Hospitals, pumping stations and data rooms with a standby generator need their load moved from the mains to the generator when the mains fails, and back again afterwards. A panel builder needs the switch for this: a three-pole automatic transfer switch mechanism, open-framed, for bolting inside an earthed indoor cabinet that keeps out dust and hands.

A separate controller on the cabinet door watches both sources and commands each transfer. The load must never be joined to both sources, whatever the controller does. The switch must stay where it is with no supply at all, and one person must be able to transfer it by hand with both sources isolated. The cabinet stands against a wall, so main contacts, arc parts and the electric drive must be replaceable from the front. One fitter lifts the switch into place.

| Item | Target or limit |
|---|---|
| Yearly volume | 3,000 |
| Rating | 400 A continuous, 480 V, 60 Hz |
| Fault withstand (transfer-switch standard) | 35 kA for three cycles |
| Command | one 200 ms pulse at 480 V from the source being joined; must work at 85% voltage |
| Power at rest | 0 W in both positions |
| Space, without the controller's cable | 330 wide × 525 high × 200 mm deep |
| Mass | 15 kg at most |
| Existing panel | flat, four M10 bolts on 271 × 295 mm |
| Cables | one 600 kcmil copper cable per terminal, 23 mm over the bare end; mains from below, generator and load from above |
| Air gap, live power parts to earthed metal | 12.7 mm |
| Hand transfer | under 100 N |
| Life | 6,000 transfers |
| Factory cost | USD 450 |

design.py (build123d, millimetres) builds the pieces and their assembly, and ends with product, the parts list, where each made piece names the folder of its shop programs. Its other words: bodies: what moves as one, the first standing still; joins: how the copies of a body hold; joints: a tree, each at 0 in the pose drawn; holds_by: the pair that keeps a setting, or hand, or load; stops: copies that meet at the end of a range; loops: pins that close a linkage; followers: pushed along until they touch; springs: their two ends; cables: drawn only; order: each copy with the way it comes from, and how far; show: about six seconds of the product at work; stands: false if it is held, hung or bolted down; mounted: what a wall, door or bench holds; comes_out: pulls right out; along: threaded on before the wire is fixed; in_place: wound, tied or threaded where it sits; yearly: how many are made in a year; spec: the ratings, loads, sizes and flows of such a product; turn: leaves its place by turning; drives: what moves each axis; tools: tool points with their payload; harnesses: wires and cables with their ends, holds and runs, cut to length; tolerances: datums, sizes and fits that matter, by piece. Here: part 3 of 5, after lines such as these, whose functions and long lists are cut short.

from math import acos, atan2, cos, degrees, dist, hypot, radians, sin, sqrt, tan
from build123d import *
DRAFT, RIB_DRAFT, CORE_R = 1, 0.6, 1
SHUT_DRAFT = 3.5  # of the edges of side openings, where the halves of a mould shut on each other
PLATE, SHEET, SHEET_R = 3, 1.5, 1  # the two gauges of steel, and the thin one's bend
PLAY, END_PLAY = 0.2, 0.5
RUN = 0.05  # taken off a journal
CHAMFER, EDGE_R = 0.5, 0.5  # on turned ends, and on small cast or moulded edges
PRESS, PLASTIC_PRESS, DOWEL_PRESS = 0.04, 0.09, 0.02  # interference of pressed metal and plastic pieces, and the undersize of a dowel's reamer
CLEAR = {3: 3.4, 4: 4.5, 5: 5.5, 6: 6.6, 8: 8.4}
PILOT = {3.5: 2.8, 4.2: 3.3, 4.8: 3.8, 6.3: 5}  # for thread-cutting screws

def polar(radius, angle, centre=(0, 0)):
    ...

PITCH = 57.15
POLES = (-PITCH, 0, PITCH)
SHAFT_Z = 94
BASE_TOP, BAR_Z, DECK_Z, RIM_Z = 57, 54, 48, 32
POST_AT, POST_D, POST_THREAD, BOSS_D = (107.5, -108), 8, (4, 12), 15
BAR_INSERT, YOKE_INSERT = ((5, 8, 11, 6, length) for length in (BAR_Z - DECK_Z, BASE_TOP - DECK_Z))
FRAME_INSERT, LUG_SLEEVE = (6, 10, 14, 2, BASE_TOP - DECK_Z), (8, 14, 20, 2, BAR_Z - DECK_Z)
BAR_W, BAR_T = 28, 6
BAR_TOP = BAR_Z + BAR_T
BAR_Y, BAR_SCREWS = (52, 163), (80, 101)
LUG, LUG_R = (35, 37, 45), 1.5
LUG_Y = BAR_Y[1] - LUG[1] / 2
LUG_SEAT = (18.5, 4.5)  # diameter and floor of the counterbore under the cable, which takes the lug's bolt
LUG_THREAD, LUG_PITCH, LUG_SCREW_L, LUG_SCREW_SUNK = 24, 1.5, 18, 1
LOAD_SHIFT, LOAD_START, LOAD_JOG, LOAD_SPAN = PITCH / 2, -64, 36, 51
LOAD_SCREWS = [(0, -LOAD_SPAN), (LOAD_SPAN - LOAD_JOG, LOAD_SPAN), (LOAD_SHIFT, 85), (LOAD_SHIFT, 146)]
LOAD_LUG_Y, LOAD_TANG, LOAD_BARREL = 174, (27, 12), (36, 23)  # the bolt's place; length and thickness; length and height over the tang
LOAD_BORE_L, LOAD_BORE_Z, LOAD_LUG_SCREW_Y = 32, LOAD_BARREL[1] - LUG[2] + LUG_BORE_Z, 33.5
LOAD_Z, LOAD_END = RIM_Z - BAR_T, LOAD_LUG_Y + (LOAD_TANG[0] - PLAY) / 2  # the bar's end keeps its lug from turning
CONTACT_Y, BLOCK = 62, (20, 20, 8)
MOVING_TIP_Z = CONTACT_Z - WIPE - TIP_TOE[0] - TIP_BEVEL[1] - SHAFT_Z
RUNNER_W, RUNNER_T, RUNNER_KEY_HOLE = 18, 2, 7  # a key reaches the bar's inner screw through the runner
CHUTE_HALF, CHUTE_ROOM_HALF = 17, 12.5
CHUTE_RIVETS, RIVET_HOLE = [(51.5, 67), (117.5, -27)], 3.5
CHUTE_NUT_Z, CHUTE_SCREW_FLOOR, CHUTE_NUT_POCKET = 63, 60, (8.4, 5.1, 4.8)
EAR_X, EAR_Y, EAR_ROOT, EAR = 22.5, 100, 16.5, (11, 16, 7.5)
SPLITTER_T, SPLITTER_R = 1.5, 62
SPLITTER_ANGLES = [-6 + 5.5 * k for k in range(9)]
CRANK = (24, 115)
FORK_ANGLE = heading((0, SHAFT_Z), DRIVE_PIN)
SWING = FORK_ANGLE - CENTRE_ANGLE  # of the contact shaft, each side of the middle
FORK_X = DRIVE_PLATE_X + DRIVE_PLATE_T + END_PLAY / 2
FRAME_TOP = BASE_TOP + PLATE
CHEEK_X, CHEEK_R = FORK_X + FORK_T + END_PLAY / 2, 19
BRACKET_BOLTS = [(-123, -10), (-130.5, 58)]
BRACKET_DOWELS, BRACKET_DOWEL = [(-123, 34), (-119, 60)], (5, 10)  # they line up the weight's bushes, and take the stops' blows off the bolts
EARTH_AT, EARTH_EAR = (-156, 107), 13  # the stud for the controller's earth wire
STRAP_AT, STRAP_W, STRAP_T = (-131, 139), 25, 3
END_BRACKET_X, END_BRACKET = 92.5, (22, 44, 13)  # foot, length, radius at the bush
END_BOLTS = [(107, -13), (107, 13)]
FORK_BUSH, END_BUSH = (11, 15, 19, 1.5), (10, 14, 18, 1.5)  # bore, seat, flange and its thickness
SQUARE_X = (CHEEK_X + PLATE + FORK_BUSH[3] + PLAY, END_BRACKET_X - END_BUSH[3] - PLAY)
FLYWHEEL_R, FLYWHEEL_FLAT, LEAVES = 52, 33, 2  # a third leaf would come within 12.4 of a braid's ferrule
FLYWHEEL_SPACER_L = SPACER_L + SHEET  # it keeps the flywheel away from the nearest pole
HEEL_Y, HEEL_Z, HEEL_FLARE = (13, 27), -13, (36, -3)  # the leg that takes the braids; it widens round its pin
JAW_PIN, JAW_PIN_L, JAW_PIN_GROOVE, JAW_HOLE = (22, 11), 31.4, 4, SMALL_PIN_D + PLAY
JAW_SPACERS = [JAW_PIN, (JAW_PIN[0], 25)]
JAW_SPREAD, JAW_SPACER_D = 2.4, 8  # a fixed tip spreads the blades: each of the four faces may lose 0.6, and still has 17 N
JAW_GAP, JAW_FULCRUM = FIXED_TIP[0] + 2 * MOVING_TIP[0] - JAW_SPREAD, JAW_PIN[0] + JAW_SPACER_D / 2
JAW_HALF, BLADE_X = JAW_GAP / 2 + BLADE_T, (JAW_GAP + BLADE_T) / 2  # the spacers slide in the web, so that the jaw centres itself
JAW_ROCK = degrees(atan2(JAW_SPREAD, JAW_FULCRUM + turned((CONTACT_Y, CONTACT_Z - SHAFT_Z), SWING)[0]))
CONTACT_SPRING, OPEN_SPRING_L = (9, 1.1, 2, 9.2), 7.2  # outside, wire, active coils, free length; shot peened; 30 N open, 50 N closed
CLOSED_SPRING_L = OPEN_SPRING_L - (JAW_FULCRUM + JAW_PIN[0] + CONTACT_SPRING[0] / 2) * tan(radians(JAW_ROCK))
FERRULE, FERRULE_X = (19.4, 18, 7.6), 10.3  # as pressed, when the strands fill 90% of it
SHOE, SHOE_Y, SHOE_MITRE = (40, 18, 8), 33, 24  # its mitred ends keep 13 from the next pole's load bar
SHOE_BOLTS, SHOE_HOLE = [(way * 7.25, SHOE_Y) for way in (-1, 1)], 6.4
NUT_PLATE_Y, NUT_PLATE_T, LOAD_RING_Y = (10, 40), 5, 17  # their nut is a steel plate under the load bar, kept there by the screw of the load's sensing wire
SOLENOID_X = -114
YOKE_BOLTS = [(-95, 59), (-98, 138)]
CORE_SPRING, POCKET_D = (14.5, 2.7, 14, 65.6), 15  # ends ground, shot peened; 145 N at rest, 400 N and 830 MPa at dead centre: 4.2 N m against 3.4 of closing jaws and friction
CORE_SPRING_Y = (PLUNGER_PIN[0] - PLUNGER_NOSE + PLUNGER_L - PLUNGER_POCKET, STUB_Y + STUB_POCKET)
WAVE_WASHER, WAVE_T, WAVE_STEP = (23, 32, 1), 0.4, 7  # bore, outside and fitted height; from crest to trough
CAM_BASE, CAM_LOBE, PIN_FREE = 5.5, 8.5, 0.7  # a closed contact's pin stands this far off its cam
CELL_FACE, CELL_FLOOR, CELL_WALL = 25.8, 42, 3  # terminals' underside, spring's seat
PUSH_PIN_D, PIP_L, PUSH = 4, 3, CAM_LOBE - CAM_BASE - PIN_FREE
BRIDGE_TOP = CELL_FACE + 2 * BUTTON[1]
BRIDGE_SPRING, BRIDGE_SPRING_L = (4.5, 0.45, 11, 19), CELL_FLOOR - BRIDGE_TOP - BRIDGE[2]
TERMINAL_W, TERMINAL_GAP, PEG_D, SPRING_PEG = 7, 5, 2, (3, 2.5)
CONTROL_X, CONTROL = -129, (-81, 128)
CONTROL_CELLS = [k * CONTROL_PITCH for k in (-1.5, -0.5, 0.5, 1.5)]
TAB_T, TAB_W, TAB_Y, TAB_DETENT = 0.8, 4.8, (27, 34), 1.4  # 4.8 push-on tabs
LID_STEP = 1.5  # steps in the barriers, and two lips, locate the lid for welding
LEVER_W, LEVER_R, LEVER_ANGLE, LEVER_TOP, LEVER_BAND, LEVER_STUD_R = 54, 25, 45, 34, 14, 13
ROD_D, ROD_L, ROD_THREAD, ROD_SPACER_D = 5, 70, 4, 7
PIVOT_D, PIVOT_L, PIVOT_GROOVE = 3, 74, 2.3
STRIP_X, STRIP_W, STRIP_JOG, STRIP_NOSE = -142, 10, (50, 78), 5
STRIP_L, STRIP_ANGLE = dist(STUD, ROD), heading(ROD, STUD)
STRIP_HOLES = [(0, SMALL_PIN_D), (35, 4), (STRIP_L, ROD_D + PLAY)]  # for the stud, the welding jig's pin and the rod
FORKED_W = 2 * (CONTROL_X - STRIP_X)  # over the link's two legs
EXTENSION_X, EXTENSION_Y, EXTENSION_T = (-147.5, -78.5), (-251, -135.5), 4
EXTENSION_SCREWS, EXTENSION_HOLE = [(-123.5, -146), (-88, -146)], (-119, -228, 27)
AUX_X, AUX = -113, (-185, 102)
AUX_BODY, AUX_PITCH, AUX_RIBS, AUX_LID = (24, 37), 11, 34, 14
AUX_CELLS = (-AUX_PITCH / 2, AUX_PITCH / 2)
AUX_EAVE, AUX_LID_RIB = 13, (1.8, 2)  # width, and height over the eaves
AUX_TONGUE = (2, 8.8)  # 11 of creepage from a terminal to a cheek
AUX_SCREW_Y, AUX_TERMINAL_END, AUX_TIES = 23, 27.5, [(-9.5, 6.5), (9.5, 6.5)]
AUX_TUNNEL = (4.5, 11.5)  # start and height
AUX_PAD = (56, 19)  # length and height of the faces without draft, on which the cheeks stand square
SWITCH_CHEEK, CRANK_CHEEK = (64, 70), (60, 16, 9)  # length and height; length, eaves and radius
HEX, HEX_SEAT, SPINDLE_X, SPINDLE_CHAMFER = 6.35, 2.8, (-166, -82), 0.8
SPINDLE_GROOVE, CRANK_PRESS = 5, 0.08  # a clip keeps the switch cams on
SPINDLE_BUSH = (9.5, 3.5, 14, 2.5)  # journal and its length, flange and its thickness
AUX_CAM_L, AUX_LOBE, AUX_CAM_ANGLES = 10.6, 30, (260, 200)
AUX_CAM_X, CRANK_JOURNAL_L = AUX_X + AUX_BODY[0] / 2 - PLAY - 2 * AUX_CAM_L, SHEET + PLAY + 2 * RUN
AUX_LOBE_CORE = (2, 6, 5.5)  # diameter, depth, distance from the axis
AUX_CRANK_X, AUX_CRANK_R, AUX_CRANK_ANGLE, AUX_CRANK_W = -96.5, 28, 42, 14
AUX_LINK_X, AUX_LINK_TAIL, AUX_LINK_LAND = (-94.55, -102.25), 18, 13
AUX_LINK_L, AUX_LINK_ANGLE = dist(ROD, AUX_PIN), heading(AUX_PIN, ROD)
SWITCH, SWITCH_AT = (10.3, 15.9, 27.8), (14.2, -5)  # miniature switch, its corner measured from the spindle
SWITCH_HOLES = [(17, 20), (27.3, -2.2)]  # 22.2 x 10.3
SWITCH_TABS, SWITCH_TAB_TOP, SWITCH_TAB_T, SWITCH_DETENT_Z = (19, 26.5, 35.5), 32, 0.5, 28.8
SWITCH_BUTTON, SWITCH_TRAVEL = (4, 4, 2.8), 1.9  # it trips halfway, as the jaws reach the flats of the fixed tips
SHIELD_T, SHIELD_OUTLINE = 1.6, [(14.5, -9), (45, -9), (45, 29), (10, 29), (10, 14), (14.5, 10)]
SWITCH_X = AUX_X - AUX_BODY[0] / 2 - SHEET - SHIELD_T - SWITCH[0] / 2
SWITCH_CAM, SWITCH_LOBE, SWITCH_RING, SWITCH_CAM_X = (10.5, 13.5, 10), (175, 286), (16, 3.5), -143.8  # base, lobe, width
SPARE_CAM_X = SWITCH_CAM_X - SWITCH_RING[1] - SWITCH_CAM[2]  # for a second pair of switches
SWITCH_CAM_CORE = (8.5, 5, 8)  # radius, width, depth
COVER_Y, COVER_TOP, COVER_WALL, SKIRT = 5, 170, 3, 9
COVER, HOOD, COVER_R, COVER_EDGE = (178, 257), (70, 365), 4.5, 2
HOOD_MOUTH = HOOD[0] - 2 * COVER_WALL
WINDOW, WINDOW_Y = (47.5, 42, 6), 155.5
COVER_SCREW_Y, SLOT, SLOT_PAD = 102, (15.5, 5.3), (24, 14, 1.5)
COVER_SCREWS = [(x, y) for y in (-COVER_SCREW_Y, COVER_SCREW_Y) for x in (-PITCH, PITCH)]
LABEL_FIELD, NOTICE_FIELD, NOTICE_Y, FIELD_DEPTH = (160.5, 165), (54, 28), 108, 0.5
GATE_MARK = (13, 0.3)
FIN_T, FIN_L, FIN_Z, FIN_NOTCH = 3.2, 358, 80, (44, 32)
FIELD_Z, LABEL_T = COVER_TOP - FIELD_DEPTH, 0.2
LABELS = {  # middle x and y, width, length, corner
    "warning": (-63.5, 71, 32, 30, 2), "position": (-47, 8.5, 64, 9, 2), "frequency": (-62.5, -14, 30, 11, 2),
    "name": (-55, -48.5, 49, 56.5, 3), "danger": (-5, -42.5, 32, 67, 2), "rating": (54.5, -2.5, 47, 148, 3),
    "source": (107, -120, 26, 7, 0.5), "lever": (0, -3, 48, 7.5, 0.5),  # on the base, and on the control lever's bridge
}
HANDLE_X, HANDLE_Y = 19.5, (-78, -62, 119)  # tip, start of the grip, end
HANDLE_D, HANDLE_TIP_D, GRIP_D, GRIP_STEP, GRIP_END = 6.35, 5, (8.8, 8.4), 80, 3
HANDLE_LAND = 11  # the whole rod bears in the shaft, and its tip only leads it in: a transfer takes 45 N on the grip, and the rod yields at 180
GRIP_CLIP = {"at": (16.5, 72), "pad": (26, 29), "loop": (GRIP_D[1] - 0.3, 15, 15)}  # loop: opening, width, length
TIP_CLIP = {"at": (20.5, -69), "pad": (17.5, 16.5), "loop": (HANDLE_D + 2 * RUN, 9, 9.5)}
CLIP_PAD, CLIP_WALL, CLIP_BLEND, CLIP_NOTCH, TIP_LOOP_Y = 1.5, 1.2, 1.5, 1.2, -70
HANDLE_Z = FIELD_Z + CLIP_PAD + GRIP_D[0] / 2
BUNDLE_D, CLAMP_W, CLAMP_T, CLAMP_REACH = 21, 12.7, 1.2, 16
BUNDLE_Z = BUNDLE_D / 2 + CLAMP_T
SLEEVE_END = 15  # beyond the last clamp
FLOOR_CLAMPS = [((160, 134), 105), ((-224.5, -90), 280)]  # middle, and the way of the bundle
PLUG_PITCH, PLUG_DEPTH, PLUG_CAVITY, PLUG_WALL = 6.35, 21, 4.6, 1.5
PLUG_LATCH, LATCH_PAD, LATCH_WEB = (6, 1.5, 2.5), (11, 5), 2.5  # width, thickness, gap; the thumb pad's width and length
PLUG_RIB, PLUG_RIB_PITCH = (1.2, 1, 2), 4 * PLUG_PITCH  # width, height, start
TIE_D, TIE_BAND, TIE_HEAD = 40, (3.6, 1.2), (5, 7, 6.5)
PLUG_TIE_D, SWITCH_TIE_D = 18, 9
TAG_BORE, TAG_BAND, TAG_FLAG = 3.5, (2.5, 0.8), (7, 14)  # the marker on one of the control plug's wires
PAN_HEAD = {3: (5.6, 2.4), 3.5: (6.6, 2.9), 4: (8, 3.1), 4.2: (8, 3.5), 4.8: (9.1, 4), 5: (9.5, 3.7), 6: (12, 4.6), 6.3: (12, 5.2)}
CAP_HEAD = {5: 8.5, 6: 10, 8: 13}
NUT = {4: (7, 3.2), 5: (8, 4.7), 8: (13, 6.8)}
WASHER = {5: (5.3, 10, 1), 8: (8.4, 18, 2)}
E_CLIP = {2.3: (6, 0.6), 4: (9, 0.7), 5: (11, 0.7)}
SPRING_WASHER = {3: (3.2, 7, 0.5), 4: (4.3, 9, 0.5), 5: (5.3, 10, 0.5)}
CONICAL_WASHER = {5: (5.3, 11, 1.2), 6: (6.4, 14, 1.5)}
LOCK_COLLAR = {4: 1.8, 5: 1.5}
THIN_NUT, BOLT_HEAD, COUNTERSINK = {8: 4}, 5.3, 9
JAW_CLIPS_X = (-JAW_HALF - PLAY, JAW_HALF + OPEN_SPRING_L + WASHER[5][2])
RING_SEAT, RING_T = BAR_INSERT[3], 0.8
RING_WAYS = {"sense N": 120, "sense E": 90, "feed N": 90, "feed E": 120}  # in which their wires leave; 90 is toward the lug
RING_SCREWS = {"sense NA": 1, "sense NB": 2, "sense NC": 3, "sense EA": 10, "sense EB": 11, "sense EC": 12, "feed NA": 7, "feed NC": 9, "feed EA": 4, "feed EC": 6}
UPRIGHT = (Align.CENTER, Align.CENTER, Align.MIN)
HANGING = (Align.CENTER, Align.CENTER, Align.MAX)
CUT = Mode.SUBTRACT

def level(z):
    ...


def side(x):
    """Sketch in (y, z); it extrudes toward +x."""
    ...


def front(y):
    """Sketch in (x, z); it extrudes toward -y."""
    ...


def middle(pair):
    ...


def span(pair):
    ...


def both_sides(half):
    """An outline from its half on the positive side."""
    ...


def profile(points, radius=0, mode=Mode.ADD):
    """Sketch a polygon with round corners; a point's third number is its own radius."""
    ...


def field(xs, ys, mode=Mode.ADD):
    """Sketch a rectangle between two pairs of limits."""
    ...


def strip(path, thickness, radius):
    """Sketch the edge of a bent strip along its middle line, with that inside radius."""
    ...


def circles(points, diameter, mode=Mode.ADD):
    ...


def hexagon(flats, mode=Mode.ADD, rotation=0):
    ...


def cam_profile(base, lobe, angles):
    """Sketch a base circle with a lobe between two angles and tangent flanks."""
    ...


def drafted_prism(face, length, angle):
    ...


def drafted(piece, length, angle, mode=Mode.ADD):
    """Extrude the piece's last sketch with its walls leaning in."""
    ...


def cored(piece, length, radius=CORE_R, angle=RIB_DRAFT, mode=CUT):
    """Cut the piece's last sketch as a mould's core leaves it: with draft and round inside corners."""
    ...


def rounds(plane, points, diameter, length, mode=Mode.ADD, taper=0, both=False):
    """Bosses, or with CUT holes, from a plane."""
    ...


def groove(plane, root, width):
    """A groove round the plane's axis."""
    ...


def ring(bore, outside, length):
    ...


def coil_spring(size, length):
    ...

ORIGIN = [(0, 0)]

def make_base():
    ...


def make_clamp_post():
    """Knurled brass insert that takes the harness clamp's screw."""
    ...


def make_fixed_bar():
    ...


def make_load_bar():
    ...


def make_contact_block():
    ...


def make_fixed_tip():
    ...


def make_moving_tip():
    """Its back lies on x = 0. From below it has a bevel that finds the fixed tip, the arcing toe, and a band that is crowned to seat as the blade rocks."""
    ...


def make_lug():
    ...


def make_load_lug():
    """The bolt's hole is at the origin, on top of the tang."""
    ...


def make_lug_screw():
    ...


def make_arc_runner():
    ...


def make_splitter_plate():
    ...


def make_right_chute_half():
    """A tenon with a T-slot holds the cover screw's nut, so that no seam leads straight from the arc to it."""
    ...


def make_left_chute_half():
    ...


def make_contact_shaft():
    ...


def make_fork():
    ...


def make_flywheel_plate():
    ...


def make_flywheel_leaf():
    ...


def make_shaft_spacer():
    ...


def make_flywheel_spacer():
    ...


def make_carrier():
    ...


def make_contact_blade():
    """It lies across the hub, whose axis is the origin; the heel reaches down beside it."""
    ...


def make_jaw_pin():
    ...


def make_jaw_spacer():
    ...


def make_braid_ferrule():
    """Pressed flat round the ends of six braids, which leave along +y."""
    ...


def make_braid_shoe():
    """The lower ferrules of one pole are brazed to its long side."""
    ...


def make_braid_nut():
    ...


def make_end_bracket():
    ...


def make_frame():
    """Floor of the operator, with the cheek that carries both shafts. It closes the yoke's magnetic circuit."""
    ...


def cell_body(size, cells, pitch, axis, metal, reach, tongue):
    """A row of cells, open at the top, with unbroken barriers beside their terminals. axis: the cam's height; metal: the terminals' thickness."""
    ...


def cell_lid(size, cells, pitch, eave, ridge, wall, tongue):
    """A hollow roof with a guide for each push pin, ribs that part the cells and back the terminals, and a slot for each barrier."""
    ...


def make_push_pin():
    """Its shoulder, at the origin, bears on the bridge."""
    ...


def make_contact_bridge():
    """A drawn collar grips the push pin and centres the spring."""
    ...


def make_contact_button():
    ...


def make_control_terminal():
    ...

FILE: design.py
def flat_link(path, length, holes, nose=0):
    """A strip on edge from the origin toward -y, bent along path, with round ends. nose: what it runs on behind the origin."""
    with BuildPart() as link:
        with BuildSketch():
            strip([(path[0][0], nose + STRIP_W), *path[1:-1], (path[-1][0], -length - STRIP_W)], SHEET, SHEET)
        extrude(amount=STRIP_W, both=True)
        with BuildSketch(side(0)):
            with Locations(((nose - length) / 2, 0)):
                SlotCenterToCenter(length + nose, STRIP_W)
            for y, diameter in holes:
                circles([(-y, 0)], diameter + PLAY, CUT)
        extrude(amount=LEVER_W, both=True, mode=Mode.INTERSECT)
    return link.part


def make_straight_strip():
    return flat_link([(0, 0), (0, -STRIP_L)], STRIP_L, STRIP_HOLES, STRIP_NOSE)


def make_offset_strip():
    offset = FORKED_W - 2 * SHEET
    return flat_link([(0, 0), (0, -STRIP_JOG[0]), (offset, -STRIP_JOG[1]), (offset, -STRIP_L)], STRIP_L, STRIP_HOLES, STRIP_NOSE)


# ---------------------------------------------------------------- Auxiliary contacts


def make_auxiliary_link():
    offset, length = span(AUX_LINK_X), AUX_LINK_L + AUX_LINK_TAIL
    path = [(0, 0), (0, -AUX_LINK_LAND), (offset, AUX_LINK_LAND - AUX_LINK_L), (offset, -length)]
    return flat_link(path, length, [(0, ROD_D), (AUX_LINK_L, 5), (length, 5)])


def make_extension_plate():
    with BuildPart() as plate:
        with BuildSketch():
            field(EXTENSION_X, EXTENSION_Y)
            circles([EXTENSION_HOLE[:2]], EXTENSION_HOLE[2], CUT)
            circles(EXTENSION_SCREWS, CLEAR[5], CUT)
            circles([(AUX_X, AUX[0] + way * AUX_SCREW_Y) for way in (-1, 1)], 4, CUT)
        extrude(amount=EXTENSION_T)
    return plate.part


def make_auxiliary_body():
    axis, wall = AUX[1] - BASE_TOP, AUX_BODY[0] - 2 * AUX_PITCH
    seat, feet = axis - CELL_FACE, [(0, -AUX_SCREW_Y), (0, AUX_SCREW_Y)]
    (tunnel_y, tunnel_h), inside = AUX_TUNNEL, AUX_BODY[0] / 2 - wall - PLAY
    cells = cell_body(AUX_BODY, AUX_CELLS, AUX_PITCH, axis, SHEET, AUX_RIBS, AUX_TONGUE)
    with BuildPart() as body:
        add(cells)
        with BuildSketch(), GridLocations(AUX_BODY[0] - wall / 2, 0, 2, 1):
            Rectangle(wall / 2, AUX_PAD[0])
        extrude(amount=AUX_PAD[1])
        # At each end a tunnel keeps a cheek's screw out of the cells, and a hollow step carries the screw terminals
        steps = [(way * start, way, height) for way in (-1, 1) for start, height in ((tunnel_y, tunnel_h), (AUX_BODY[1] / 2 - wall, seat))]
        for start, way, height in steps:
            with BuildSketch():
                field((-AUX_PITCH, AUX_PITCH), (start, way * AUX_TERMINAL_END))
            drafted(body, height, RIB_DRAFT)
        for start, way, height in steps:
            with BuildSketch():
                field((-inside, inside), (start + way * wall, way * (AUX_TERMINAL_END - wall)))
            cored(body, height - wall)
        rounds(level(seat - wall), feet, TERMINAL_W, wall - seat, taper=DRAFT)
        rounds(level(0), feet, PILOT[3.5] + PLAY, seat - wall, CUT, RIB_DRAFT)
        rounds(level(seat), [(x, y) for x in AUX_CELLS for _, y in feet], CLEAR[3], -wall, CUT)
        rounds(side(0), AUX_TIES, CLEAR[4], AUX_BODY[0], CUT, both=True)
    return body.part


def make_auxiliary_lid():
    """Three low ribs carry the barriers' lines on over the roof."""
    width, length = AUX_BODY
    roof = cell_lid((width - END_PLAY, length), AUX_CELLS, AUX_PITCH, AUX_EAVE, AUX_LID, LID_STEP, AUX_TONGUE)
    with BuildPart() as lid:
        add(roof)
        with BuildSketch(level(AUX_EAVE)), GridLocations(AUX_PITCH - END_PLAY, 0, len(AUX_CELLS) + 1, 1):
            Rectangle(AUX_LID_RIB[0], length - END_PLAY)
        drafted(lid, AUX_LID_RIB[1], DRAFT)
    return lid.part


def make_auxiliary_terminal():
    with BuildPart() as terminal:
        with BuildSketch():
            profile(both_sides([(TERMINAL_W / 2, TERMINAL_GAP), (TERMINAL_W / 2, AUX_TERMINAL_END)]), 1)
            circles([(0, AUX_BODY[1] / 2 - PEG_D)], PEG_D + 2 * RUN, CUT)
            circles([(0, AUX_SCREW_Y)], 3, CUT)
        extrude(amount=SHEET)
    return terminal.part


def make_switch_cheek():
    length, height = SWITCH_CHEEK
    axis = AUX[1] - BASE_TOP
    with BuildPart() as cheek:
        with BuildSketch(side(0)):
            profile(both_sides([(length / 2, 0), (length / 2, height)]), SHEET)
            circles([(0, axis)], SPINDLE_BUSH[0] + PLAY, CUT)
            circles(AUX_TIES, CLEAR[4], CUT)
            circles([(way * y, axis + z) for y, z in SWITCH_HOLES for way in (-1, 1)], 3, CUT)
        extrude(amount=SHEET)
    return cheek.part


def make_crank_cheek():
    length, eave, radius = CRANK_CHEEK
    axis = (0, AUX[1] - BASE_TOP)
    with BuildPart() as cheek:
        with BuildSketch(side(0)):
            profile(both_sides([(length / 2, 0, SHEET), (length / 2, eave, SHEET), polar(radius, 35, axis)]))
            circles([axis], 2 * radius)
            circles([axis], SPINDLE_BUSH[0] + PLAY, CUT)
            circles(AUX_TIES, CLEAR[4], CUT)
        extrude(amount=SHEET)
    return cheek.part


def make_spindle():
    corner = HEX / cos(radians(30))
    with BuildPart() as spindle:
        rounds(side(0), ORIGIN, corner + PLAY, span(SPINDLE_X))
        chamfer(spindle.edges().filter_by(GeomType.CIRCLE), SPINDLE_CHAMFER)
        with BuildSketch(side(0)):
            hexagon(HEX)
        extrude(amount=span(SPINDLE_X), mode=Mode.INTERSECT)
        groove(side(SPARE_CAM_X - SPINDLE_X[0]), SPINDLE_GROOVE, -E_CLIP[SPINDLE_GROOVE][1] - RUN)  # DIN 6799
    return spindle.part


def hexagon_bore(length, flats, rotation=0):
    with BuildSketch(side(0), mode=Mode.PRIVATE) as sketch:
        hexagon(flats, rotation=rotation)
    extrude(sketch.sketch, length, both=True, mode=CUT)


def hexagon_mouth(start, length, rotation=0):
    """Draft in a moulded bore, from the end of its seat outward."""
    with BuildSketch(side(start), mode=Mode.PRIVATE) as sketch:
        hexagon(HEX - PLASTIC_PRESS, rotation=rotation)
    add(drafted_prism(sketch.sketch.face(), length, -RIB_DRAFT), mode=CUT)


def spindle_bush(length, press):
    journal, _, flange, thickness = SPINDLE_BUSH
    with BuildPart() as bush:
        rounds(side(0), ORIGIN, flange, thickness)
        rounds(side(0), ORIGIN, journal, -length)
        chamfer(bush.edges().sort_by(Axis.X)[0], PLAY)
        hexagon_bore(length + thickness, HEX - press)
    return bush.part


def make_spindle_bush():
    return spindle_bush(SPINDLE_BUSH[1], PLASTIC_PRESS)


def make_crank_bush():
    return spindle_bush(CRANK_JOURNAL_L, PRESS)

def make_auxiliary_cam():
    """It has its true size halfway along."""
    grown = AUX_CAM_L / 2 * tan(radians(DRAFT))
    core_d, core_depth, core_r = AUX_LOBE_CORE
    with BuildPart() as cam:
        with BuildSketch(side(0)):
            cam_profile(CAM_BASE + grown, CAM_LOBE + grown, (-AUX_LOBE, AUX_LOBE))
        drafted(cam, AUX_CAM_L, DRAFT)
        hexagon_bore(AUX_CAM_L, HEX - PLASTIC_PRESS, -AUX_CAM_ANGLES[0])
        hexagon_mouth(AUX_CAM_L - HEX_SEAT, HEX_SEAT - AUX_CAM_L, -AUX_CAM_ANGLES[0])
        with BuildSketch(side(0)):
            circles([(core_r, 0)], core_d)
        cored(cam, core_depth, EDGE_R)
    return cam.part


def make_switch_cam():
    """A ring on the spindle, with a hollow lobe that lies along one side of it."""
    base, lobe, width = SWITCH_CAM
    ring_t, away = SWITCH_RING[1], middle(SWITCH_LOBE) + 180
    grown = (SWITCH_X - SWITCH_BUTTON[0] / 2 - SWITCH_CAM_X - ring_t) * tan(radians(DRAFT))
    core_r, core_w, core_depth = SWITCH_CAM_CORE
    with BuildPart() as cam:
        with BuildSketch(side(ring_t)):
            cam_profile(base + grown, lobe + grown, SWITCH_LOBE)
            with Locations(polar(lobe, away)):
                Rectangle(2 * lobe, 2 * lobe, rotation=away, mode=CUT)
        drafted(cam, width, DRAFT)
        with BuildSketch(side(ring_t + width)):
            with BuildLine(mode=Mode.PRIVATE):
                arc = CenterArc((0, 0), core_r, SWITCH_LOBE[0] + 15, span(SWITCH_LOBE) - 30)
            SlotArc(arc, core_w)
        cored(cam, -core_depth)
        rounds(side(ring_t), ORIGIN, SWITCH_RING[0], -ring_t, taper=DRAFT)
        hexagon_bore(ring_t + width, HEX - PLASTIC_PRESS)
        hexagon_mouth(HEX_SEAT, ring_t + width - HEX_SEAT)
    return cam.part


def make_auxiliary_crank():
    with BuildPart() as crank:
        with BuildSketch(side(0)):
            with Locations((AUX_CRANK_R / 2, 0)):
                SlotCenterToCenter(AUX_CRANK_R, AUX_CRANK_W)
            circles([(AUX_CRANK_R, 0)], 5 + PLAY, CUT)
        extrude(amount=PLATE)
        hexagon_bore(PLATE, HEX - CRANK_PRESS, -AUX_CRANK_ANGLE)
    return crank.part


def make_miniature_switch():
    """Changeover switch with 4.8 tabs, upright beside the spindle, which lies at the origin."""
    width, depth, height = SWITCH
    y, z = SWITCH_AT
    with BuildPart() as switch:
        with BuildSketch(side(0)):
            with Locations((y + depth / 2, z + height / 2)):
                RectangleRounded(depth, height, 2)
            circles(SWITCH_HOLES, 3 + 2 * RUN, CUT)
        extrude(amount=width / 2, both=True)
        with BuildSketch(side(0)):
            for tab in SWITCH_TABS[:2]:
                strip([(tab, z + height), (tab, SWITCH_TAB_TOP)], SWITCH_TAB_T, 0)
            strip([(y + depth, z + height / 2), (SWITCH_TABS[2], z + height / 2), (SWITCH_TABS[2], SWITCH_TAB_TOP)], SWITCH_TAB_T, SWITCH_TAB_T)
        extrude(amount=TAB_W / 2, both=True)
        chamfer(switch.edges().filter_by(Axis.Y).group_by(Axis.Z)[-1], 1)
        rounds(front(SWITCH_TABS[2] + SWITCH_TAB_T), [(0, SWITCH_DETENT_Z)], TAB_DETENT, SWITCH_TABS[2], CUT)
        with Locations((0, y + SWITCH_BUTTON[1] / 2, 0)):
            Box(*(size + PLAY for size in SWITCH_BUTTON), mode=CUT)
    return switch.part


def make_switch_button():
    with BuildPart() as button:
        Box(*SWITCH_BUTTON, align=(Align.CENTER, Align.MIN, Align.CENTER))
        fillet(button.edges().filter_by(Axis.X).group_by(Axis.Y)[0], SWITCH_BUTTON[2] / 2 - PLAY)
    return button.part


def make_switch_shield():
    with BuildPart() as shield:
        with BuildSketch(side(0)):
            profile(SHIELD_OUTLINE, 1)
            circles(SWITCH_HOLES, CLEAR[3], CUT)
        extrude(amount=SHIELD_T / 2, both=True)
    return shield.part


# ---------------------------------------------------------------- Cover and hand lever


def cover_outline(inset):
    (x, y), (hood_x, hood_y) = ([size / 2 - inset for size in sizes] for sizes in (COVER, HOOD))
    quarter = [(hood_x, hood_y, COVER_R - inset), (hood_x, y, COVER_R + inset), (x, y, COVER_R - inset)]
    profile(both_sides([*quarter, *((px, -py, r) for px, py, r in reversed(quarter))]))


def hood_mouths():
    """The openings in the skirt at the hoods' ends."""
    with BuildPart(mode=Mode.PRIVATE) as mouths:
        with BuildSketch(level(-SKIRT)):
            Rectangle(HOOD_MOUTH, 2 * HOOD[1])
        cored(mouths, SKIRT - COVER_WALL, angle=SHUT_DRAFT, mode=Mode.ADD)
    return mouths.part


def make_cover():
    """Its face lies at z = 0."""
    mouths = hood_mouths()
    with BuildPart() as cover:
        with BuildSketch(level(-SKIRT)):
            cover_outline(0)
        drafted(cover, SKIRT, DRAFT)
        fillet(cover.faces().sort_by(Axis.Z)[-1].edges(), COVER_EDGE)
        with BuildSketch(level(-SKIRT)):
            cover_outline(COVER_WALL)
        cored(cover, SKIRT - COVER_WALL)
        # The hoods are open at their ends
        add(mouths, mode=CUT)
        # Two fins part the poles, and straddle the shaft
        with BuildSketch(level(-COVER_WALL)), GridLocations(PITCH, 0, 2, 1):
            Rectangle(FIN_T, FIN_L)
        drafted(cover, FIN_Z - COVER_TOP + COVER_WALL, RIB_DRAFT)
        fillet(cover.edges(Select.LAST).group_by(Axis.Z)[-1], EDGE_R)
        with BuildSketch(level(FIN_Z - COVER_TOP)):
            Rectangle(COVER[0], FIN_NOTCH[0])
        drafted(cover, FIN_NOTCH[1], 3 * DRAFT, CUT)
        # Windows over the middle lugs
        with BuildSketch(), GridLocations(0, 2 * WINDOW_Y, 1, 2):
            RectangleRounded(*WINDOW)
        extrude(amount=-COVER_WALL, mode=CUT)
        # Sunk fields for the labels and the notices, and the gate's dimple
        with BuildSketch():
            Rectangle(*LABEL_FIELD)
            with GridLocations(0, 2 * NOTICE_Y, 1, 2):
                Rectangle(*NOTICE_FIELD)
        extrude(amount=-FIELD_DEPTH, mode=CUT)
        rounds(level(-FIELD_DEPTH), ORIGIN, GATE_MARK[0], -GATE_MARK[1], CUT)
        # Slotted pads for the screws
        with BuildSketch(), GridLocations(2 * PITCH, 2 * COVER_SCREW_Y, 2, 2):
            SlotOverall(*SLOT_PAD[:2], rotation=90)
        extrude(amount=SLOT_PAD[2])
        fillet(cover.edges().group_by(Axis.Z)[-1], EDGE_R)
        with BuildSketch(), GridLocations(2 * PITCH, 2 * COVER_SCREW_Y, 2, 2):
            SlotOverall(*SLOT, rotation=90)
        extrude(amount=COVER_WALL, both=True, mode=CUT)
    return cover.part


def label(name):
    with BuildPart() as piece:
        with BuildSketch():
            RectangleRounded(*LABELS[name][2:])
        extrude(amount=LABEL_T)
    return piece.part


def make_warning_label():
    return label("warning")


def make_position_label():
    return label("position")


def make_frequency_label():
    return label("frequency")


def make_name_label():
    return label("name")


def make_danger_label():
    return label("danger")


def make_rating_label():
    return label("rating")


def make_source_label():
    return label("source")


def make_lever_label():
    return label("lever")


def make_hand_lever():
    """The grip starts at the origin; the tip points toward -z."""
    tip, start, end = HANDLE_Y
    with BuildPart() as lever:
        rounds(level(-HANDLE_LAND), ORIGIN, HANDLE_D, HANDLE_LAND + end - start - GRIP_END)
        chamfer(lever.edges().filter_by(GeomType.CIRCLE), (HANDLE_D - HANDLE_TIP_D) / 2)
        Cylinder(HANDLE_TIP_D / 2, start - tip, align=HANGING)
        chamfer(lever.edges().sort_by(Axis.Z)[0], CHAMFER)
    return lever.part


def make_lever_grip():
    length = span(HANDLE_Y[1:])
    with BuildPart() as grip:
        with BuildSketch(front(0)):
            profile([(0, 0), (GRIP_D[0] / 2, 0), (GRIP_D[0] / 2, GRIP_STEP), (GRIP_D[1] / 2, GRIP_STEP + 2), (GRIP_D[1] / 2, length, GRIP_D[1] / 2 - EDGE_R), (0, length)])
        revolve(axis=Axis.Z)
        Cylinder((HANDLE_D - PLASTIC_PRESS) / 2, length - GRIP_END, align=UPRIGHT, mode=CUT)
    return grip.part


def clip_pad(size):
    with BuildSketch(mode=Mode.PRIVATE) as pad:
        RectangleRounded(*size["pad"], 1)
    extrude(pad.sketch, CLIP_PAD)


def make_grip_clip():
    """An adhesive pad with a thin arch, free at one side, that presses the grip onto it."""
    height, width, length = GRIP_CLIP["loop"]
    x, half, top = HANDLE_X - GRIP_CLIP["at"][0], (width - CLIP_WALL) / 2, CLIP_PAD + height + CLIP_WALL / 2
    with BuildPart() as clip:
        with BuildSketch(front(0)):
            strip([(x + half, 0), (x + half, top), (x - half, top), (x - half, CLIP_PAD + CLIP_WALL)], CLIP_WALL, half - CLIP_WALL)
        extrude(amount=length / 2, both=True)
        clip_pad(GRIP_CLIP)
    return clip.part


def make_tip_clip():
    """An adhesive pad with a slit loop, which narrows round the lever's tip."""
    (x, y), (bore, width, length) = TIP_CLIP["at"], TIP_CLIP["loop"]
    x, z = HANDLE_X - x, HANDLE_Z - FIELD_Z
    with BuildPart() as clip:
        with BuildSketch(front(TIP_LOOP_Y - y)):
            profile([(x + dx, *rest) for dx, *rest in both_sides([(width / 2, 0), (width / 2, z + width / 2, width / 2 - 1)])])
            circles([(x, z)], HANDLE_TIP_D + 2 * RUN, CUT)
            field((x - width, x), (z - HANDLE_TIP_D / 2, z - HANDLE_TIP_D / 2 + 1), CUT)
        extrude(amount=length / 2, both=True)
        rounds(front(HANDLE_Y[1] - HANDLE_LAND + RUN - y), [(x, z)], bore, -length, CUT)
        clip_pad(TIP_CLIP)
        roots = clip.edges().filter_by(Axis.Y).filter_by_position(Axis.Z, CLIP_PAD - RUN, CLIP_PAD + RUN)
        fillet(roots.sort_by(SortBy.LENGTH)[:2], CLIP_BLEND)
        with GridLocations(*TIP_CLIP["pad"], 2, 2):
            Box(2 * CLIP_NOTCH, 2 * CLIP_NOTCH, CLIP_PAD, align=UPRIGHT, mode=CUT)
    return clip.part


# ---------------------------------------------------------------- Harness fittings


def make_harness_clamp():
    """Nylon loop round a bundle along x; its two tabs lie on z = 0, toward +y."""
    with BuildPart() as clamp:
        with BuildSketch():
            field((-CLAMP_W / 2, CLAMP_W / 2), (0, CLAMP_REACH))
            circles([(0, CLAMP_REACH)], CLAMP_W)
            circles([(0, CLAMP_REACH)], CLEAR[4], CUT)
        extrude(amount=2 * CLAMP_T)
        rounds(side(0), [(0, BUNDLE_Z)], 2 * BUNDLE_Z, CLAMP_W / 2, both=True)
        rounds(side(0), [(0, BUNDLE_Z)], BUNDLE_D, CLAMP_W / 2, CUT, both=True)
    return clamp.part


def cable_tie(bore):
    width, thickness = TIE_BAND
    with BuildPart() as tie:
        Cylinder(bore / 2 + thickness, width)
        Hole(bore / 2)
        with Locations(((bore + thickness + TIE_HEAD[0]) / 2, 0, 0)):
            Box(*TIE_HEAD)
        fillet(tie.faces().sort_by(Axis.X)[-1].edges(), 1)
    return tie.part


def make_cable_tie():
    return cable_tie(TIE_D)


def make_sleeve_tie():
    return cable_tie(BUNDLE_D)


def make_plug_tie():
    return cable_tie(PLUG_TIE_D)


def make_switch_tie():
    return cable_tie(SWITCH_TIE_D)


def make_plug_tag():
    """A small tie round a wire along z, with a flag that lies beside the wire."""
    (width, thickness), (flag_w, flag_l) = TAG_BAND, TAG_FLAG
    with BuildPart() as tag:
        Cylinder(TAG_BORE / 2 + thickness, width)
        Hole(TAG_BORE / 2)
        with BuildSketch(side(0)), Locations((-(TAG_BORE + thickness + flag_w) / 2, (width - flag_l) / 2)):
            RectangleRounded(*TAG_FLAG, 1)
        extrude(amount=thickness / 2, both=True)
    return tag.part


def plug(columns):
    """Two rows of cavities along y and a latch at each end; the wires enter at x = 0."""
    length, height = columns * PLUG_PITCH + 2 * PLUG_WALL, 2 * PLUG_PITCH + 2 * PLUG_WALL
    (width, thickness, gap), (rib_w, rib_h, rib_start) = PLUG_LATCH, PLUG_RIB
    with BuildPart() as housing:
        with BuildSketch(side(0)):
            RectangleRounded(length, height, 1)
        extrude(amount=PLUG_DEPTH)
        with BuildSketch(side(0)), GridLocations(PLUG_PITCH, PLUG_PITCH, columns, 2):
            Circle(PLUG_CAVITY / 2)
        extrude(amount=PLUG_DEPTH, mode=CUT)
        with BuildSketch():
            root, inner = length / 2, length / 2 + gap
            outer, hook = inner + thickness, PLUG_DEPTH - 2 * thickness
            profile([(0, inner), (hook, inner), (hook, inner - thickness), (PLUG_DEPTH, inner), (PLUG_DEPTH, outer), (0, outer)])
            mirror(about=Plane.XZ)
        extrude(amount=width / 2, both=True)
        with BuildSketch(side(0)), GridLocations(2 * outer, 0, 2, 1):
            RectangleRounded(2 * thickness, LATCH_PAD[0], EDGE_R)
        extrude(amount=LATCH_PAD[1])
        with BuildSketch(side(LATCH_PAD[1])), GridLocations(root + inner, 0, 2, 1):
            Rectangle(gap, LATCH_WEB)
        extrude(amount=LATCH_WEB)
        # Ribs that key it to its socket
        with BuildSketch(side(rib_start)), GridLocations(PLUG_RIB_PITCH, 0, columns // 4 + 1, 1):
            Rectangle(rib_w, height + 2 * rib_h)
        extrude(amount=PLUG_DEPTH - rib_start)
    return housing.part


def make_control_plug():
    return plug(12)


def make_load_plug():
    return plug(3)


# ---------------------------------------------------------------- Springs and standard parts


def make_core_spring():
    return coil_spring(CORE_SPRING, span(CORE_SPRING_Y))


def make_normal_spring():
    return coil_spring(CONTACT_SPRING, CLOSED_SPRING_L)


def make_emergency_spring():
    return coil_spring(CONTACT_SPRING, OPEN_SPRING_L)


def make_closed_bridge_spring():
    return coil_spring(BRIDGE_SPRING, BRIDGE_SPRING_L)


def make_open_bridge_spring():
    return coil_spring(BRIDGE_SPRING, BRIDGE_SPRING_L - PUSH)


def pan_screw(d, length, slotted=False):
    head, height = PAN_HEAD[d]
    with BuildPart() as screw:
        Cylinder(head / 2, height, align=UPRIGHT)
        fillet(screw.edges().sort_by(Axis.Z)[-1], 0.6 * height)
        Cylinder(d / 2, length, align=HANGING)
        with BuildSketch(level(height)):
            for angle in (30,) if slotted else (0, 90):
                Rectangle(head if slotted else d, d / 4.5, rotation=angle)
        extrude(amount=-height / 2, mode=CUT)
    return screw.part


def cap_screw(d, length):
    with BuildPart() as screw:
        Cylinder(CAP_HEAD[d] / 2, d, align=UPRIGHT)
        Cylinder(d / 2, length, align=HANGING)
        with BuildSketch(level(d)):
            hexagon(0.8 * d)
        extrude(amount=-0.55 * d, mode=CUT)
    return screw.part


def countersunk_screw(d, length):
    with BuildPart() as screw:
        Cone(d / 2, COUNTERSINK / 2, (COUNTERSINK - d) / 2, align=HANGING)
        Cylinder(d / 2, length, align=HANGING)
        with BuildSketch():
            hexagon(0.625 * d)
        extrude(amount=-d / 2, mode=CUT)
    return screw.part


def hex_bolt(d, length):
    with BuildPart() as bolt:
        with BuildSketch():
            hexagon(NUT[d][0])
        extrude(amount=BOLT_HEAD)
        Cylinder(d / 2, length, align=HANGING)
    return bolt.part


def nut(d, height=None, collar=0):
    flats, height = NUT[d][0], height or NUT[d][1]
    with BuildPart() as piece:
        with BuildSketch():
            hexagon(flats)
        extrude(amount=height)
        Cylinder((flats - CHAMFER) / 2, height + collar, align=UPRIGHT)
        Hole(d / 2)
    return piece.part


def dowel(d, length, edge=None):
    with BuildPart() as pin:
        Cylinder(d / 2, length, align=UPRIGHT)
        chamfer(pin.edges().filter_by(GeomType.CIRCLE), edge or d / 10)
    return pin.part


def rivet(d, grip):
    with BuildPart() as piece:
        Cylinder(d / 2, grip, align=HANGING)
        rounds(level(0), ORIGIN, 1.75 * d, 0.6 * d, taper=35)
        rounds(level(-grip), ORIGIN, 1.75 * d, -0.6 * d, taper=35)
    return piece.part


def e_clip(groove):
    outside, thickness = E_CLIP[groove]
    with BuildPart() as piece:
        with BuildSketch():
            Circle(outside / 2)
            Circle(groove / 2, mode=CUT)
            field((0, outside), (-0.42 * groove, 0.42 * groove), CUT)
        extrude(amount=thickness)
    return piece.part


def circlip(root, outside, thickness, gap):
    with BuildPart() as piece:
        with BuildSketch():
            Circle(outside / 2)
            Circle(root / 2, mode=CUT)
            field((0, outside), (-gap / 2, gap / 2), CUT)
        extrude(amount=thickness)
    return piece.part


def wave_washer(bore, outside, height):
    with BuildPart() as washer:
        with BuildSketch(front(0)):
            strip([(k * WAVE_STEP, height - WAVE_T / 2 if k % 2 else WAVE_T / 2) for k in range(-3, 4)], WAVE_T, WAVE_STEP / 2)
        extrude(amount=outside, both=True)
        Cylinder(outside / 2, height, align=UPRIGHT, mode=Mode.INTERSECT)
        Hole(bore / 2)
    return washer.part


def flanged_bush(bore, seat, flange, thickness, length=PLATE, press=PRESS):
    """Flange on z = 0, the seat below it as long as its wall is thick."""
    with BuildPart() as bush:
        Cylinder(flange / 2, thickness, align=UPRIGHT)
        Cylinder((seat + press) / 2, length, align=HANGING)
        Hole(bore / 2)
    return bush.part


# ---------------------------------------------------------------- Places

TO_RIGHT, TO_LEFT, TO_BACK, FLIP = Rot(0, 90, 0), Rot(0, -90, 0), Rot(-90, 0, 0), Rot(180, 0, 0)  # where a piece's +z then points
ABOUT = Rot(0, 0, 180)


def on_axis(x, centre, angle=0):
    return Pos(x, *centre) * Rot(angle, 0, 0)


STATIONS = [Pos(x, 0, 0) * Rot(0, 0, turn) for turn in (180, 0) for x in POLES]  # three normal, three emergency
BAR_STUDS = [station * Pos(0, y, DECK_Z) * FLIP for y in BAR_SCREWS for station in STATIONS]
EARTH_RING = Pos(*EARTH_AT, DECK_Z - RING_SEAT) * FLIP
RINGS = {end: BAR_STUDS[k - 1] * Pos(0, 0, RING_SEAT) * Rot(0, 0, 270 - RING_WAYS[end[:-1]]) for end, k in RING_SCREWS.items()}  # each wire leaves along +y
LOAD_RINGS = [Pos(x, LOAD_RING_Y, LOAD_Z - NUT_PLATE_T) * FLIP for x in POLES]
BAR_SEATS = [station * Pos(0, y, z) for y, z in zip(BAR_SCREWS, (BAR_TOP, BAR_TOP + RUNNER_T)) for station in STATIONS]
SHOE_SEATS = [Pos(x + dx, y, RIM_Z + SHOE[2]) for x in POLES for dx, y in SHOE_BOLTS]
CHUTES = [station * Pos(0, 0, SHAFT_Z) for station in STATIONS]
LUGS = [station * Pos(0, LUG_Y, BAR_TOP) for station in STATIONS]
LUG_SLEEVES = [station * Pos(0, LUG_Y, DECK_Z) * FLIP for station in STATIONS]
LOAD_LUGS = [Pos(x + LOAD_SHIFT, LOAD_LUG_Y, LOAD_Z) for x in POLES]
# On normal the left blades rock, on emergency the right ones; the jaw floats over by half of the spread
JAWS = [on_axis(x + JAW_SPREAD / 2, (0, SHAFT_Z), SWING) for x in POLES]
JAW_PINS = [jaw * turn * Pos(0, *JAW_PIN) for turn in (ABOUT, Rot()) for jaw in JAWS]  # each has its spring toward its own +x
ROCKED = Pos(-BLADE_X, JAW_FULCRUM, 0) * Rot(0, 0, -JAW_ROCK) * Pos(BLADE_X, -JAW_FULCRUM, 0)
JAW_SIDES = [(jaw * rock, way) for rock, way in ((ROCKED, -1), (Rot(), 1)) for jaw in JAWS]  # three left, three right
MOVING_TIPS = [place * Rot(end * SWING, 0, 0) * Pos(way * JAW_GAP / 2, end * CONTACT_Y, MOVING_TIP_Z) * Rot(0, 0, 90 + 90 * way) for end in (-1, 1) for place, way in JAW_SIDES]
HEEL_FERRULES = [place * Pos(way * FERRULE_X, HEEL_Y[1], HEEL_Z) * FLIP for place, way in JAW_SIDES]
SHOE_FERRULES = [Pos(x + way * FERRULE_X, SHOE_Y - SHOE[1] / 2, RIM_Z) * ABOUT for way in (-1, 1) for x in POLES]
SPRING_SEATS = [place * Pos(JAW_HALF + OPEN_SPRING_L, 0, 0) for place in JAW_PINS]
CELLS = [(CONTROL_X + x, *CONTROL) for x in CONTROL_CELLS] + [(AUX_X + x, *AUX) for x in AUX_CELLS]
CELL_OPEN = (True, True, False, False, True, False)
BRIDGES = [Pos(x, y, z - BRIDGE_TOP - PUSH * is_open) for (x, y, z), is_open in zip(CELLS, CELL_OPEN)]
TERMINALS = [Pos(x, y, z - CELL_FACE) * turn for x, y, z in CELLS for turn in (ABOUT, Rot())]
SWITCHES = [on_axis(SWITCH_X, AUX) * turn for turn in (ABOUT, Rot())]
SWITCH_SCREWS = [Pos(SWITCH_X - SWITCH[0] / 2 - SHIELD_T, AUX[0] + way * y, AUX[1] + z) * TO_LEFT for way in (-1, 1) for y, z in SWITCH_HOLES]
CORE_AXIS = Pos(SOLENOID_X, 0, CRANK[1]) * TO_BACK
SHAFT = (0, SHAFT_Z)
LEVER_X = (CONTROL_X - LEVER_W / 2, CONTROL_X + LEVER_W / 2)
CHEEKS_X = (AUX_X - AUX_BODY[0] / 2 - SHEET, AUX_X + AUX_BODY[0] / 2)
CAM_STUDS = [Pos(x, *polar(LEVER_STUD_R, LEVER_ANGLE, CONTROL)) * turn for x, turn in zip(LEVER_X, (TO_RIGHT, TO_LEFT))]
CLAMPS = [Pos(POST_AT[0], POST_AT[1] - CLAMP_REACH, RIM_Z) * Rot(0, 180, 0), *(Pos(*at) * Rot(0, 0, way) for at, way in FLOOR_CLAMPS)]
SLEEVE_TIE = CLAMPS[2] * Pos(SLEEVE_END, 0, BUNDLE_Z) * TO_RIGHT * Rot(0, 0, 220)
PLUG_TIE = Pos(-199, -181, 17) * Rot(0, 0, -63) * Rot(0, 82, 0) * Rot(0, 0, -70)
SWITCH_TIE = Pos(-154, -150, 135) * Rot(0, 0, 160)
PLUG_TAG = Pos(-147, -263, 24) * Rot(0, 0, -40) * TO_RIGHT * Rot(0, 0, -55)
CABLE_TIE = Pos(184, -71, 17) * Rot(0, 0, -20) * Rot(-40, 0, 0) * Rot(0, 0, 130)
CONTROL_PLUG = Pos(-132, -243, 22.7) * Rot(0, 0, 18) * Rot(0, 60, 0)
LOAD_PLUG = Pos(-179, -173, PLUG_PITCH + PLUG_WALL + PLUG_RIB[1]) * Rot(0, 0, -10)

if __name__ == "__main__":
    fixed_bar, load_bar, contact_block, fixed_tip, arc_runner = make_fixed_bar(), make_load_bar(), make_contact_block(), make_fixed_tip(), make_arc_runner()
    lug, lug_screw, splitter, right_half, left_half = make_lug(), make_lug_screw(), make_splitter_plate(), make_right_chute_half(), make_left_chute_half()
    carrier, blade, moving_tip, leaf, spacer = make_carrier(), make_contact_blade(), make_moving_tip(), make_flywheel_leaf(), make_shaft_spacer()
    ferrule, shoe, normal_spring, emergency_spring = make_braid_ferrule(), make_braid_shoe(), make_normal_spring(), make_emergency_spring()
    push_pin, bridge, button, open_spring, closed_spring = make_push_pin(), make_contact_bridge(), make_contact_button(), make_open_bridge_spring(), make_closed_bridge_spring()
    control_terminal, auxiliary_terminal = make_control_terminal(), make_auxiliary_terminal()
    switch, switch_button, shield = make_miniature_switch(), make_switch_button(), make_switch_shield()
    nuts, lock_nuts = {d: nut(d) for d in LOCK_COLLAR}, {d: nut(d, collar=LOCK_COLLAR[d]) for d in LOCK_COLLAR}
    washers, spring_washers, conical_washers = ({d: ring(*size) for d, size in sizes.items()} for sizes in (WASHER, SPRING_WASHER, CONICAL_WASHER))
    lug_bolt, braid_bolt, socket_screw, ring_screw, load_ring_screw = cap_screw(8, 25), cap_screw(6, 22), cap_screw(5, 14), pan_screw(5, 6), pan_screw(5, 12)
    load_lug, load_lug_bolt, braid_nut = make_load_lug(), hex_bolt(8, 20), make_braid_nut()
    bar_insert, yoke_insert, frame_insert, lug_sleeve = (flanged_bush(*size, PLASTIC_PRESS) for size in (BAR_INSERT, YOKE_INSERT, FRAME_INSERT, LUG_SLEEVE))
    load_screw, chute_screw, frame_screw = pan_screw(6.3, 19), pan_screw(4.2, 16), pan_screw(6, 16)
    control_screw, extension_screw, foot_screw = pan_screw(4.2, 13), pan_screw(4.8, 16, slotted=True), pan_screw(3.5, 13)
    tie_screw, switch_screw, terminal_screw = pan_screw(4, 35), pan_screw(3, 18), pan_screw(3, 6)
    jaw_pin, jaw_spacer, jaw_clip = make_jaw_pin(), make_jaw_spacer(), e_clip(JAW_PIN_GROOVE)
    chute_rivet, bracket_dowel, cam_stud, pivot_clip = rivet(3, 2 * CHUTE_HALF), dowel(*BRACKET_DOWEL), dowel(4, 12), e_clip(PIVOT_GROOVE)
    assembly = Compound(children=[
        Location() * make_base(),  # Base-1
        Pos(*POST_AT, RIM_Z) * make_clamp_post(),  # Clamp post-1
        *[place * bar_insert for place in BAR_STUDS],  # Bar insert
        *[Pos(*at, DECK_Z) * FLIP * yoke_insert for at in (*YOKE_BOLTS, EARTH_AT)],  # Yoke insert
        *[Pos(*at, DECK_Z) * FLIP * frame_insert for at in (*BRACKET_BOLTS, *END_BOLTS, STRAP_AT)],  # Frame insert
        *[place * Pos(0, 0, BAR_Z) * fixed_bar for place in STATIONS],  # Fixed bar
        *[place * Pos(0, CONTACT_Y, BAR_TOP) * contact_block for place in STATIONS],  # Contact block
        *[place * Pos(0, CONTACT_Y, BAR_TOP + BLOCK[2]) * fixed_tip for place in STATIONS],  # Fixed tip
        *[place * Pos(0, 0, BAR_TOP) * arc_runner for place in STATIONS],  # Arc runner
        *[place * Pos(0, 0, CONICAL_WASHER[5][2]) * socket_screw for place in BAR_SEATS],  # Bar screw
        *[place * conical_washers[5] for place in BAR_SEATS],  # Bar washer
        *[Pos(x, 0, LOAD_Z) * load_bar for x in POLES],  # Load bar
        *[Pos(x + dx, y, LOAD_Z) * FLIP * load_screw for x in POLES for dx, y in LOAD_SCREWS],  # Load bar screw
        *[place * lug for place in LUGS],  # Lug
        *[place * Pos(0, 0, LUG[2] - LUG_SCREW_SUNK) * lug_screw for place in LUGS],  # Lug screw
        *[place * lug_sleeve for place in LUG_SLEEVES],  # Lug sleeve
        *[place * Pos(0, 0, LUG_SEAT[1]) * washers[8] for place in LUGS],  # Lug washer

        *[place * Pos(0, 0, LUG_SEAT[1] + WASHER[8][2]) * lug_bolt for place in LUGS],  # Lug bolt
        *[place * load_lug for place in LOAD_LUGS],  # Load lug
        *[place * Pos(0, LOAD_LUG_SCREW_Y, LOAD_BARREL[1] - LUG_SCREW_SUNK) * lug_screw for place in LOAD_LUGS],  # Lug screw
        *[place * Pos(0, 0, BAR_T) * washers[8] for place in LOAD_LUGS],  # Lug washer
        *[place * Pos(0, 0, BAR_T + WASHER[8][2]) * load_lug_bolt for place in LOAD_LUGS],  # Load lug bolt
        *[place * right_half for place in CHUTES],  # Right chute half
        *[place * left_half for place in CHUTES],  # Left chute half
        *[place * Rot(angle, 0, 0) * Pos(0, SPLITTER_R, -SPLITTER_T / 2) * splitter for place in CHUTES for angle in SPLITTER_ANGLES],  # Splitter plate
        *[place * Pos(CHUTE_HALF, *at) * TO_RIGHT * chute_rivet for place in CHUTES for at in CHUTE_RIVETS],  # Chute rivet
        *[place * Pos(x, EAR_Y, BASE_TOP + EAR[2]) * chute_screw for place in STATIONS for x in (-EAR_X, EAR_X)],  # Chute screw
        *[Pos(*at, SHAFT_Z + CHUTE_NUT_Z) * nuts[5] for at in COVER_SCREWS],  # Cover nut
        on_axis(0, SHAFT, SWING) * make_contact_shaft(),  # Contact shaft-1
        *[on_axis(x, SHAFT, SWING) * carrier for x in POLES],  # Carrier
        on_axis(1.5 * PITCH, SHAFT, SWING) * spacer,  # Shaft spacer-1
        on_axis(-1.5 * PITCH - FLYWHEEL_SPACER_L, SHAFT, SWING) * make_flywheel_spacer(),  # Flywheel spacer-1
        on_axis(SQUARE_X[0], SHAFT, SWING) * make_flywheel_plate(),  # Flywheel plate-1
        *[on_axis(SQUARE_X[0] + PLATE + k * SHEET, SHAFT, SWING) * leaf for k in range(LEAVES)],  # Flywheel leaf
        on_axis(FORK_X, SHAFT, FORK_ANGLE) * make_fork(),  # Fork-1
        *[place * Pos(way * BLADE_X, 0, 0) * blade for place, way in JAW_SIDES],  # Contact blade
        *[place * moving_tip for place in MOVING_TIPS],  # Moving tip
        *[place * Pos(-JAW_GAP / 2, 0, z - JAW_PIN[1]) * TO_RIGHT * jaw_spacer for _, z in JAW_SPACERS for place in JAW_PINS],  # Jaw spacer
        *[place * Pos(middle(JAW_CLIPS_X), 0, 0) * jaw_pin for place in JAW_PINS],  # Jaw pin
        *[place * Pos(x, 0, 0) * turn * jaw_clip for x, turn in zip(JAW_CLIPS_X, (TO_LEFT * ABOUT, TO_RIGHT)) for place in JAW_PINS],  # Jaw clip
        *[place * TO_RIGHT * washers[5] for place in SPRING_SEATS],  # Jaw washer
        *[place * TO_LEFT * normal_spring for place in SPRING_SEATS[:3]],  # Normal spring
        *[place * TO_LEFT * emergency_spring for place in SPRING_SEATS[3:]],  # Emergency spring
        *[place * ferrule for place in HEEL_FERRULES + SHOE_FERRULES],  # Braid ferrule
        *[Pos(x, 0, RIM_Z) * shoe for x in POLES],  # Braid shoe
        *[Pos(x, 0, LOAD_Z - NUT_PLATE_T) * braid_nut for x in POLES],  # Braid nut
        *[place * conical_washers[6] for place in SHOE_SEATS],  # Braid washer
        *[place * Pos(0, 0, CONICAL_WASHER[6][2]) * braid_bolt for place in SHOE_SEATS],  # Braid bolt
        Pos(END_BRACKET_X, 0, BASE_TOP) * make_end_bracket(),  # End bracket-1
        Pos(CHEEK_X + PLATE, *SHAFT) * TO_RIGHT * flanged_bush(*FORK_BUSH),  # Fork bush-1
        Pos(END_BRACKET_X, *SHAFT) * TO_LEFT * flanged_bush(*END_BUSH),  # End bush-1
        *[Pos(*at, FRAME_TOP) * frame_screw for at in END_BOLTS],  # End bracket screw
        Location() * make_frame(),  # Frame-1
